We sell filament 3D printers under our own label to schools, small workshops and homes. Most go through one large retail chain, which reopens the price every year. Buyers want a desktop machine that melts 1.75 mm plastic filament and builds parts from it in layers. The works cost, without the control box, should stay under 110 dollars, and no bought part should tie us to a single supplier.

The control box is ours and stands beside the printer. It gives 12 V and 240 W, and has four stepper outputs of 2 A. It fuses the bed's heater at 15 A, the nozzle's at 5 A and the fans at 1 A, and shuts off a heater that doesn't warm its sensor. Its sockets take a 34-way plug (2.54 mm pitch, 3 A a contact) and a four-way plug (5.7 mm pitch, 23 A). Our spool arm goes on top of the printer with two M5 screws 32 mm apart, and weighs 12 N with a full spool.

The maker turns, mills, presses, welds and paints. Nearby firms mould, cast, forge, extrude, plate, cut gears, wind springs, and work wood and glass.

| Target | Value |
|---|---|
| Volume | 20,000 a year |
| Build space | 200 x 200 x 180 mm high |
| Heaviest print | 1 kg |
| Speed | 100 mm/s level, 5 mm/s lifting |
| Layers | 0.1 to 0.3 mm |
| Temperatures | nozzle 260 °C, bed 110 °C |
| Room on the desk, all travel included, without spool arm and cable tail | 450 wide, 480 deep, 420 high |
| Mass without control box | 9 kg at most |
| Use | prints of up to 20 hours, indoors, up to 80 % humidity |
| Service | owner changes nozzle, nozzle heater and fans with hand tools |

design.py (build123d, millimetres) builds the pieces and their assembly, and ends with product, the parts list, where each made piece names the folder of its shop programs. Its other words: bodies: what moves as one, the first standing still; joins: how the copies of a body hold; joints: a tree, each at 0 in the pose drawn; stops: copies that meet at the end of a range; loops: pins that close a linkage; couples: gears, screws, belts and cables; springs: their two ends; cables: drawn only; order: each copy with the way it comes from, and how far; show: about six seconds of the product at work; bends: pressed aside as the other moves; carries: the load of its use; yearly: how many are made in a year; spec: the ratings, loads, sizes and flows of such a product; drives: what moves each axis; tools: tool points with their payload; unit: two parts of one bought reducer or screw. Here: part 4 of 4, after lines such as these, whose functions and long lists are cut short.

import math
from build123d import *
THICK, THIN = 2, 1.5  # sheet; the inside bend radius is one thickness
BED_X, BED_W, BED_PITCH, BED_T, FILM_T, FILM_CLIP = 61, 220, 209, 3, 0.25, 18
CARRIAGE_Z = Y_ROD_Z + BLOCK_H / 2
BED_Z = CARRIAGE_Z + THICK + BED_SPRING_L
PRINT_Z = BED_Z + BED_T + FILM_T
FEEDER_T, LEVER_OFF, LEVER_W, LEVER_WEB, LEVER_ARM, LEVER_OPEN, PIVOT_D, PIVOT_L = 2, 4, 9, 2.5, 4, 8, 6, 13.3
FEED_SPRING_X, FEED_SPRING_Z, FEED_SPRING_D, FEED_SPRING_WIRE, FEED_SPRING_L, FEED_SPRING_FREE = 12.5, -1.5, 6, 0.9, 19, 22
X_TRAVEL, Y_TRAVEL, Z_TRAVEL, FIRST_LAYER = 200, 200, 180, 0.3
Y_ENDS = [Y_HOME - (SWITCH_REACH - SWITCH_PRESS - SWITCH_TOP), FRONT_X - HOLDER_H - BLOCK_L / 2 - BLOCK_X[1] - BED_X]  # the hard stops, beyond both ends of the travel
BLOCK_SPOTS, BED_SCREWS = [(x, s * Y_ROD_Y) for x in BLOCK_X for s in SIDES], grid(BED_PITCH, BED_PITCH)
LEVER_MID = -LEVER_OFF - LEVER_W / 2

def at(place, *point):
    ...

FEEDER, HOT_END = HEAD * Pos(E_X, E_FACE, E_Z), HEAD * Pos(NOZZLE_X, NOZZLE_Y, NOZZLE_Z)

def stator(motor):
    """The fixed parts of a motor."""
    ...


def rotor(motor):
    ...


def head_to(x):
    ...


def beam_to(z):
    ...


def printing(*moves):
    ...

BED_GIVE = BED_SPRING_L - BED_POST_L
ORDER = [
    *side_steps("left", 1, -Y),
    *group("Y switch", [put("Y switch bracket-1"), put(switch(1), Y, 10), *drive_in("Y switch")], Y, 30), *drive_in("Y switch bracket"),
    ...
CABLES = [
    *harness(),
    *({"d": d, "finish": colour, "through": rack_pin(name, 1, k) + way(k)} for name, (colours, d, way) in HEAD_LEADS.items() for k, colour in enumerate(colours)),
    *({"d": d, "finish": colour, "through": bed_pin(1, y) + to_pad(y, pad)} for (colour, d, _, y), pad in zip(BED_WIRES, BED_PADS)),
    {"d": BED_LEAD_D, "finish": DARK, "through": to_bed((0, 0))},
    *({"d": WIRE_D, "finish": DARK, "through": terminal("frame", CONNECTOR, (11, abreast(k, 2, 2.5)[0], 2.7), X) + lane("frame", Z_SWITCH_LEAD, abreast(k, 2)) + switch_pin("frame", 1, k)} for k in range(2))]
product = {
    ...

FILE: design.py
    "stops": [{"joint": "Y", "at": Y_ENDS[0], "between": ["Bearing block-1", "Switch-1"]}, {"joint": "Y", "at": Y_ENDS[1], "between": ["Bearing block-3", "Rod holder-3"]},
              {"joint": "levelling", "at": 0, "between": ["Thumb nut-1", "Y carriage-1"]}, {"joint": "levelling", "at": -BED_GIVE, "between": ["Bed post-1", "Y carriage-1"]},
              {"joint": "lever", "at": 0, "between": ["Pinch outer ring-1", "Drive gear-1"]}, {"joint": "lever", "at": LEVER_OPEN, "between": ["Feeder lever-1", "Feeder body-1"]}],
    "bends": [["Switch lever-1", "Bearing block-1"], ["Switch lever-2", "X motor end-1"], ["Switch lever-3", "X motor end-1"]],
    "springs": [{"copy": "Feeder spring-1", "from": ["head", list(at(FEEDER, FEED_SPRING_X, LEVER_MID, FEED_SPRING_Z))],
                 "to": ["lever", list(at(FEEDER, FEED_SPRING_X, LEVER_MID, FEED_SPRING_Z + FEED_SPRING_L))]},
                *({"copy": f"Bed spring-{k + 1}", "from": ["bed", [BED_X + x, y, CARRIAGE_Z + THICK]], "to": ["plate", [BED_X + x, y, BED_Z]]} for k, (x, y) in enumerate(BED_SCREWS))],
    "drives": [  # 0.19 N m running and 0.28 holding, on a pitch radius of 6.37; each screw of 8 lead works at 55%
        {"joint": "Y", "by": [stator("Y")[0], rotor("Y")], "rated": 30, "peak": 44, "speed": 100, "brake": False},
        {"joint": "X", "by": [stator("X")[0], rotor("X")], "rated": 30, "peak": 44, "speed": 100, "brake": False},
        {"joint": "Z", "by": [stator("Z left")[0], rotor("Z left")], "rated": 160, "peak": 240, "speed": 5, "brake": False},  # both Z motors together, named by the left one
        {"joint": "E", "by": [stator("E")[0], rotor("E")], "rated": 0.19, "peak": 0.28, "speed": 270, "brake": False},
        {"joint": "sink fan", "by": ["Sink fan frame-1", "Sink fan impeller-1"], "rated": 0.0005, "peak": 0.001, "speed": 36000},
        {"joint": "part fan", "by": ["Part fan frame-1", "Part fan impeller-1"], "rated": 0.0003, "peak": 0.0006, "speed": 48000}],
    "tools": [{"on": "Nozzle-1", "at": list(HOT_END.position), "payload_kg": 0}, {"on": "Print sheet-1", "at": [BED_X, 0, PRINT_Z], "payload_kg": 1}],
    "cables": CABLES,
    "order": ORDER,
    "show": [{"move": {**head_to(0), **beam_to(0), "Y": -18, "sink fan": 1440}, "seconds": 1.2},
             *printing(*((head_to(x), 0.4) for x in (40, 80, 120, 160, X_TRAVEL)), ({"Y": -68}, 0.6), *((head_to(x), 0.4) for x in (160, 120, 80)), ({"Y": 12}, 0.8)),
             {"move": {**head_to(40), **beam_to(88)}, "seconds": 0.75, "steady": True},
             {"move": {**beam_to(Z_TRAVEL), "Y": 0}, "seconds": 0.75, "steady": True}],  # Z moves faster than its drive does
    "carries": [{"on": ["Bed heater-1"], "newtons": 10}],
    "spec": {"grams": 7700,
             "volts": 12, "watts": 240, "hot": {"Heater cartridge-1": 260, "Bed heater-1": 110},
             "mates": [["Y motor bracket-1", "NEMA 17"], ["X motor end-1", "NEMA 17"]]},
}
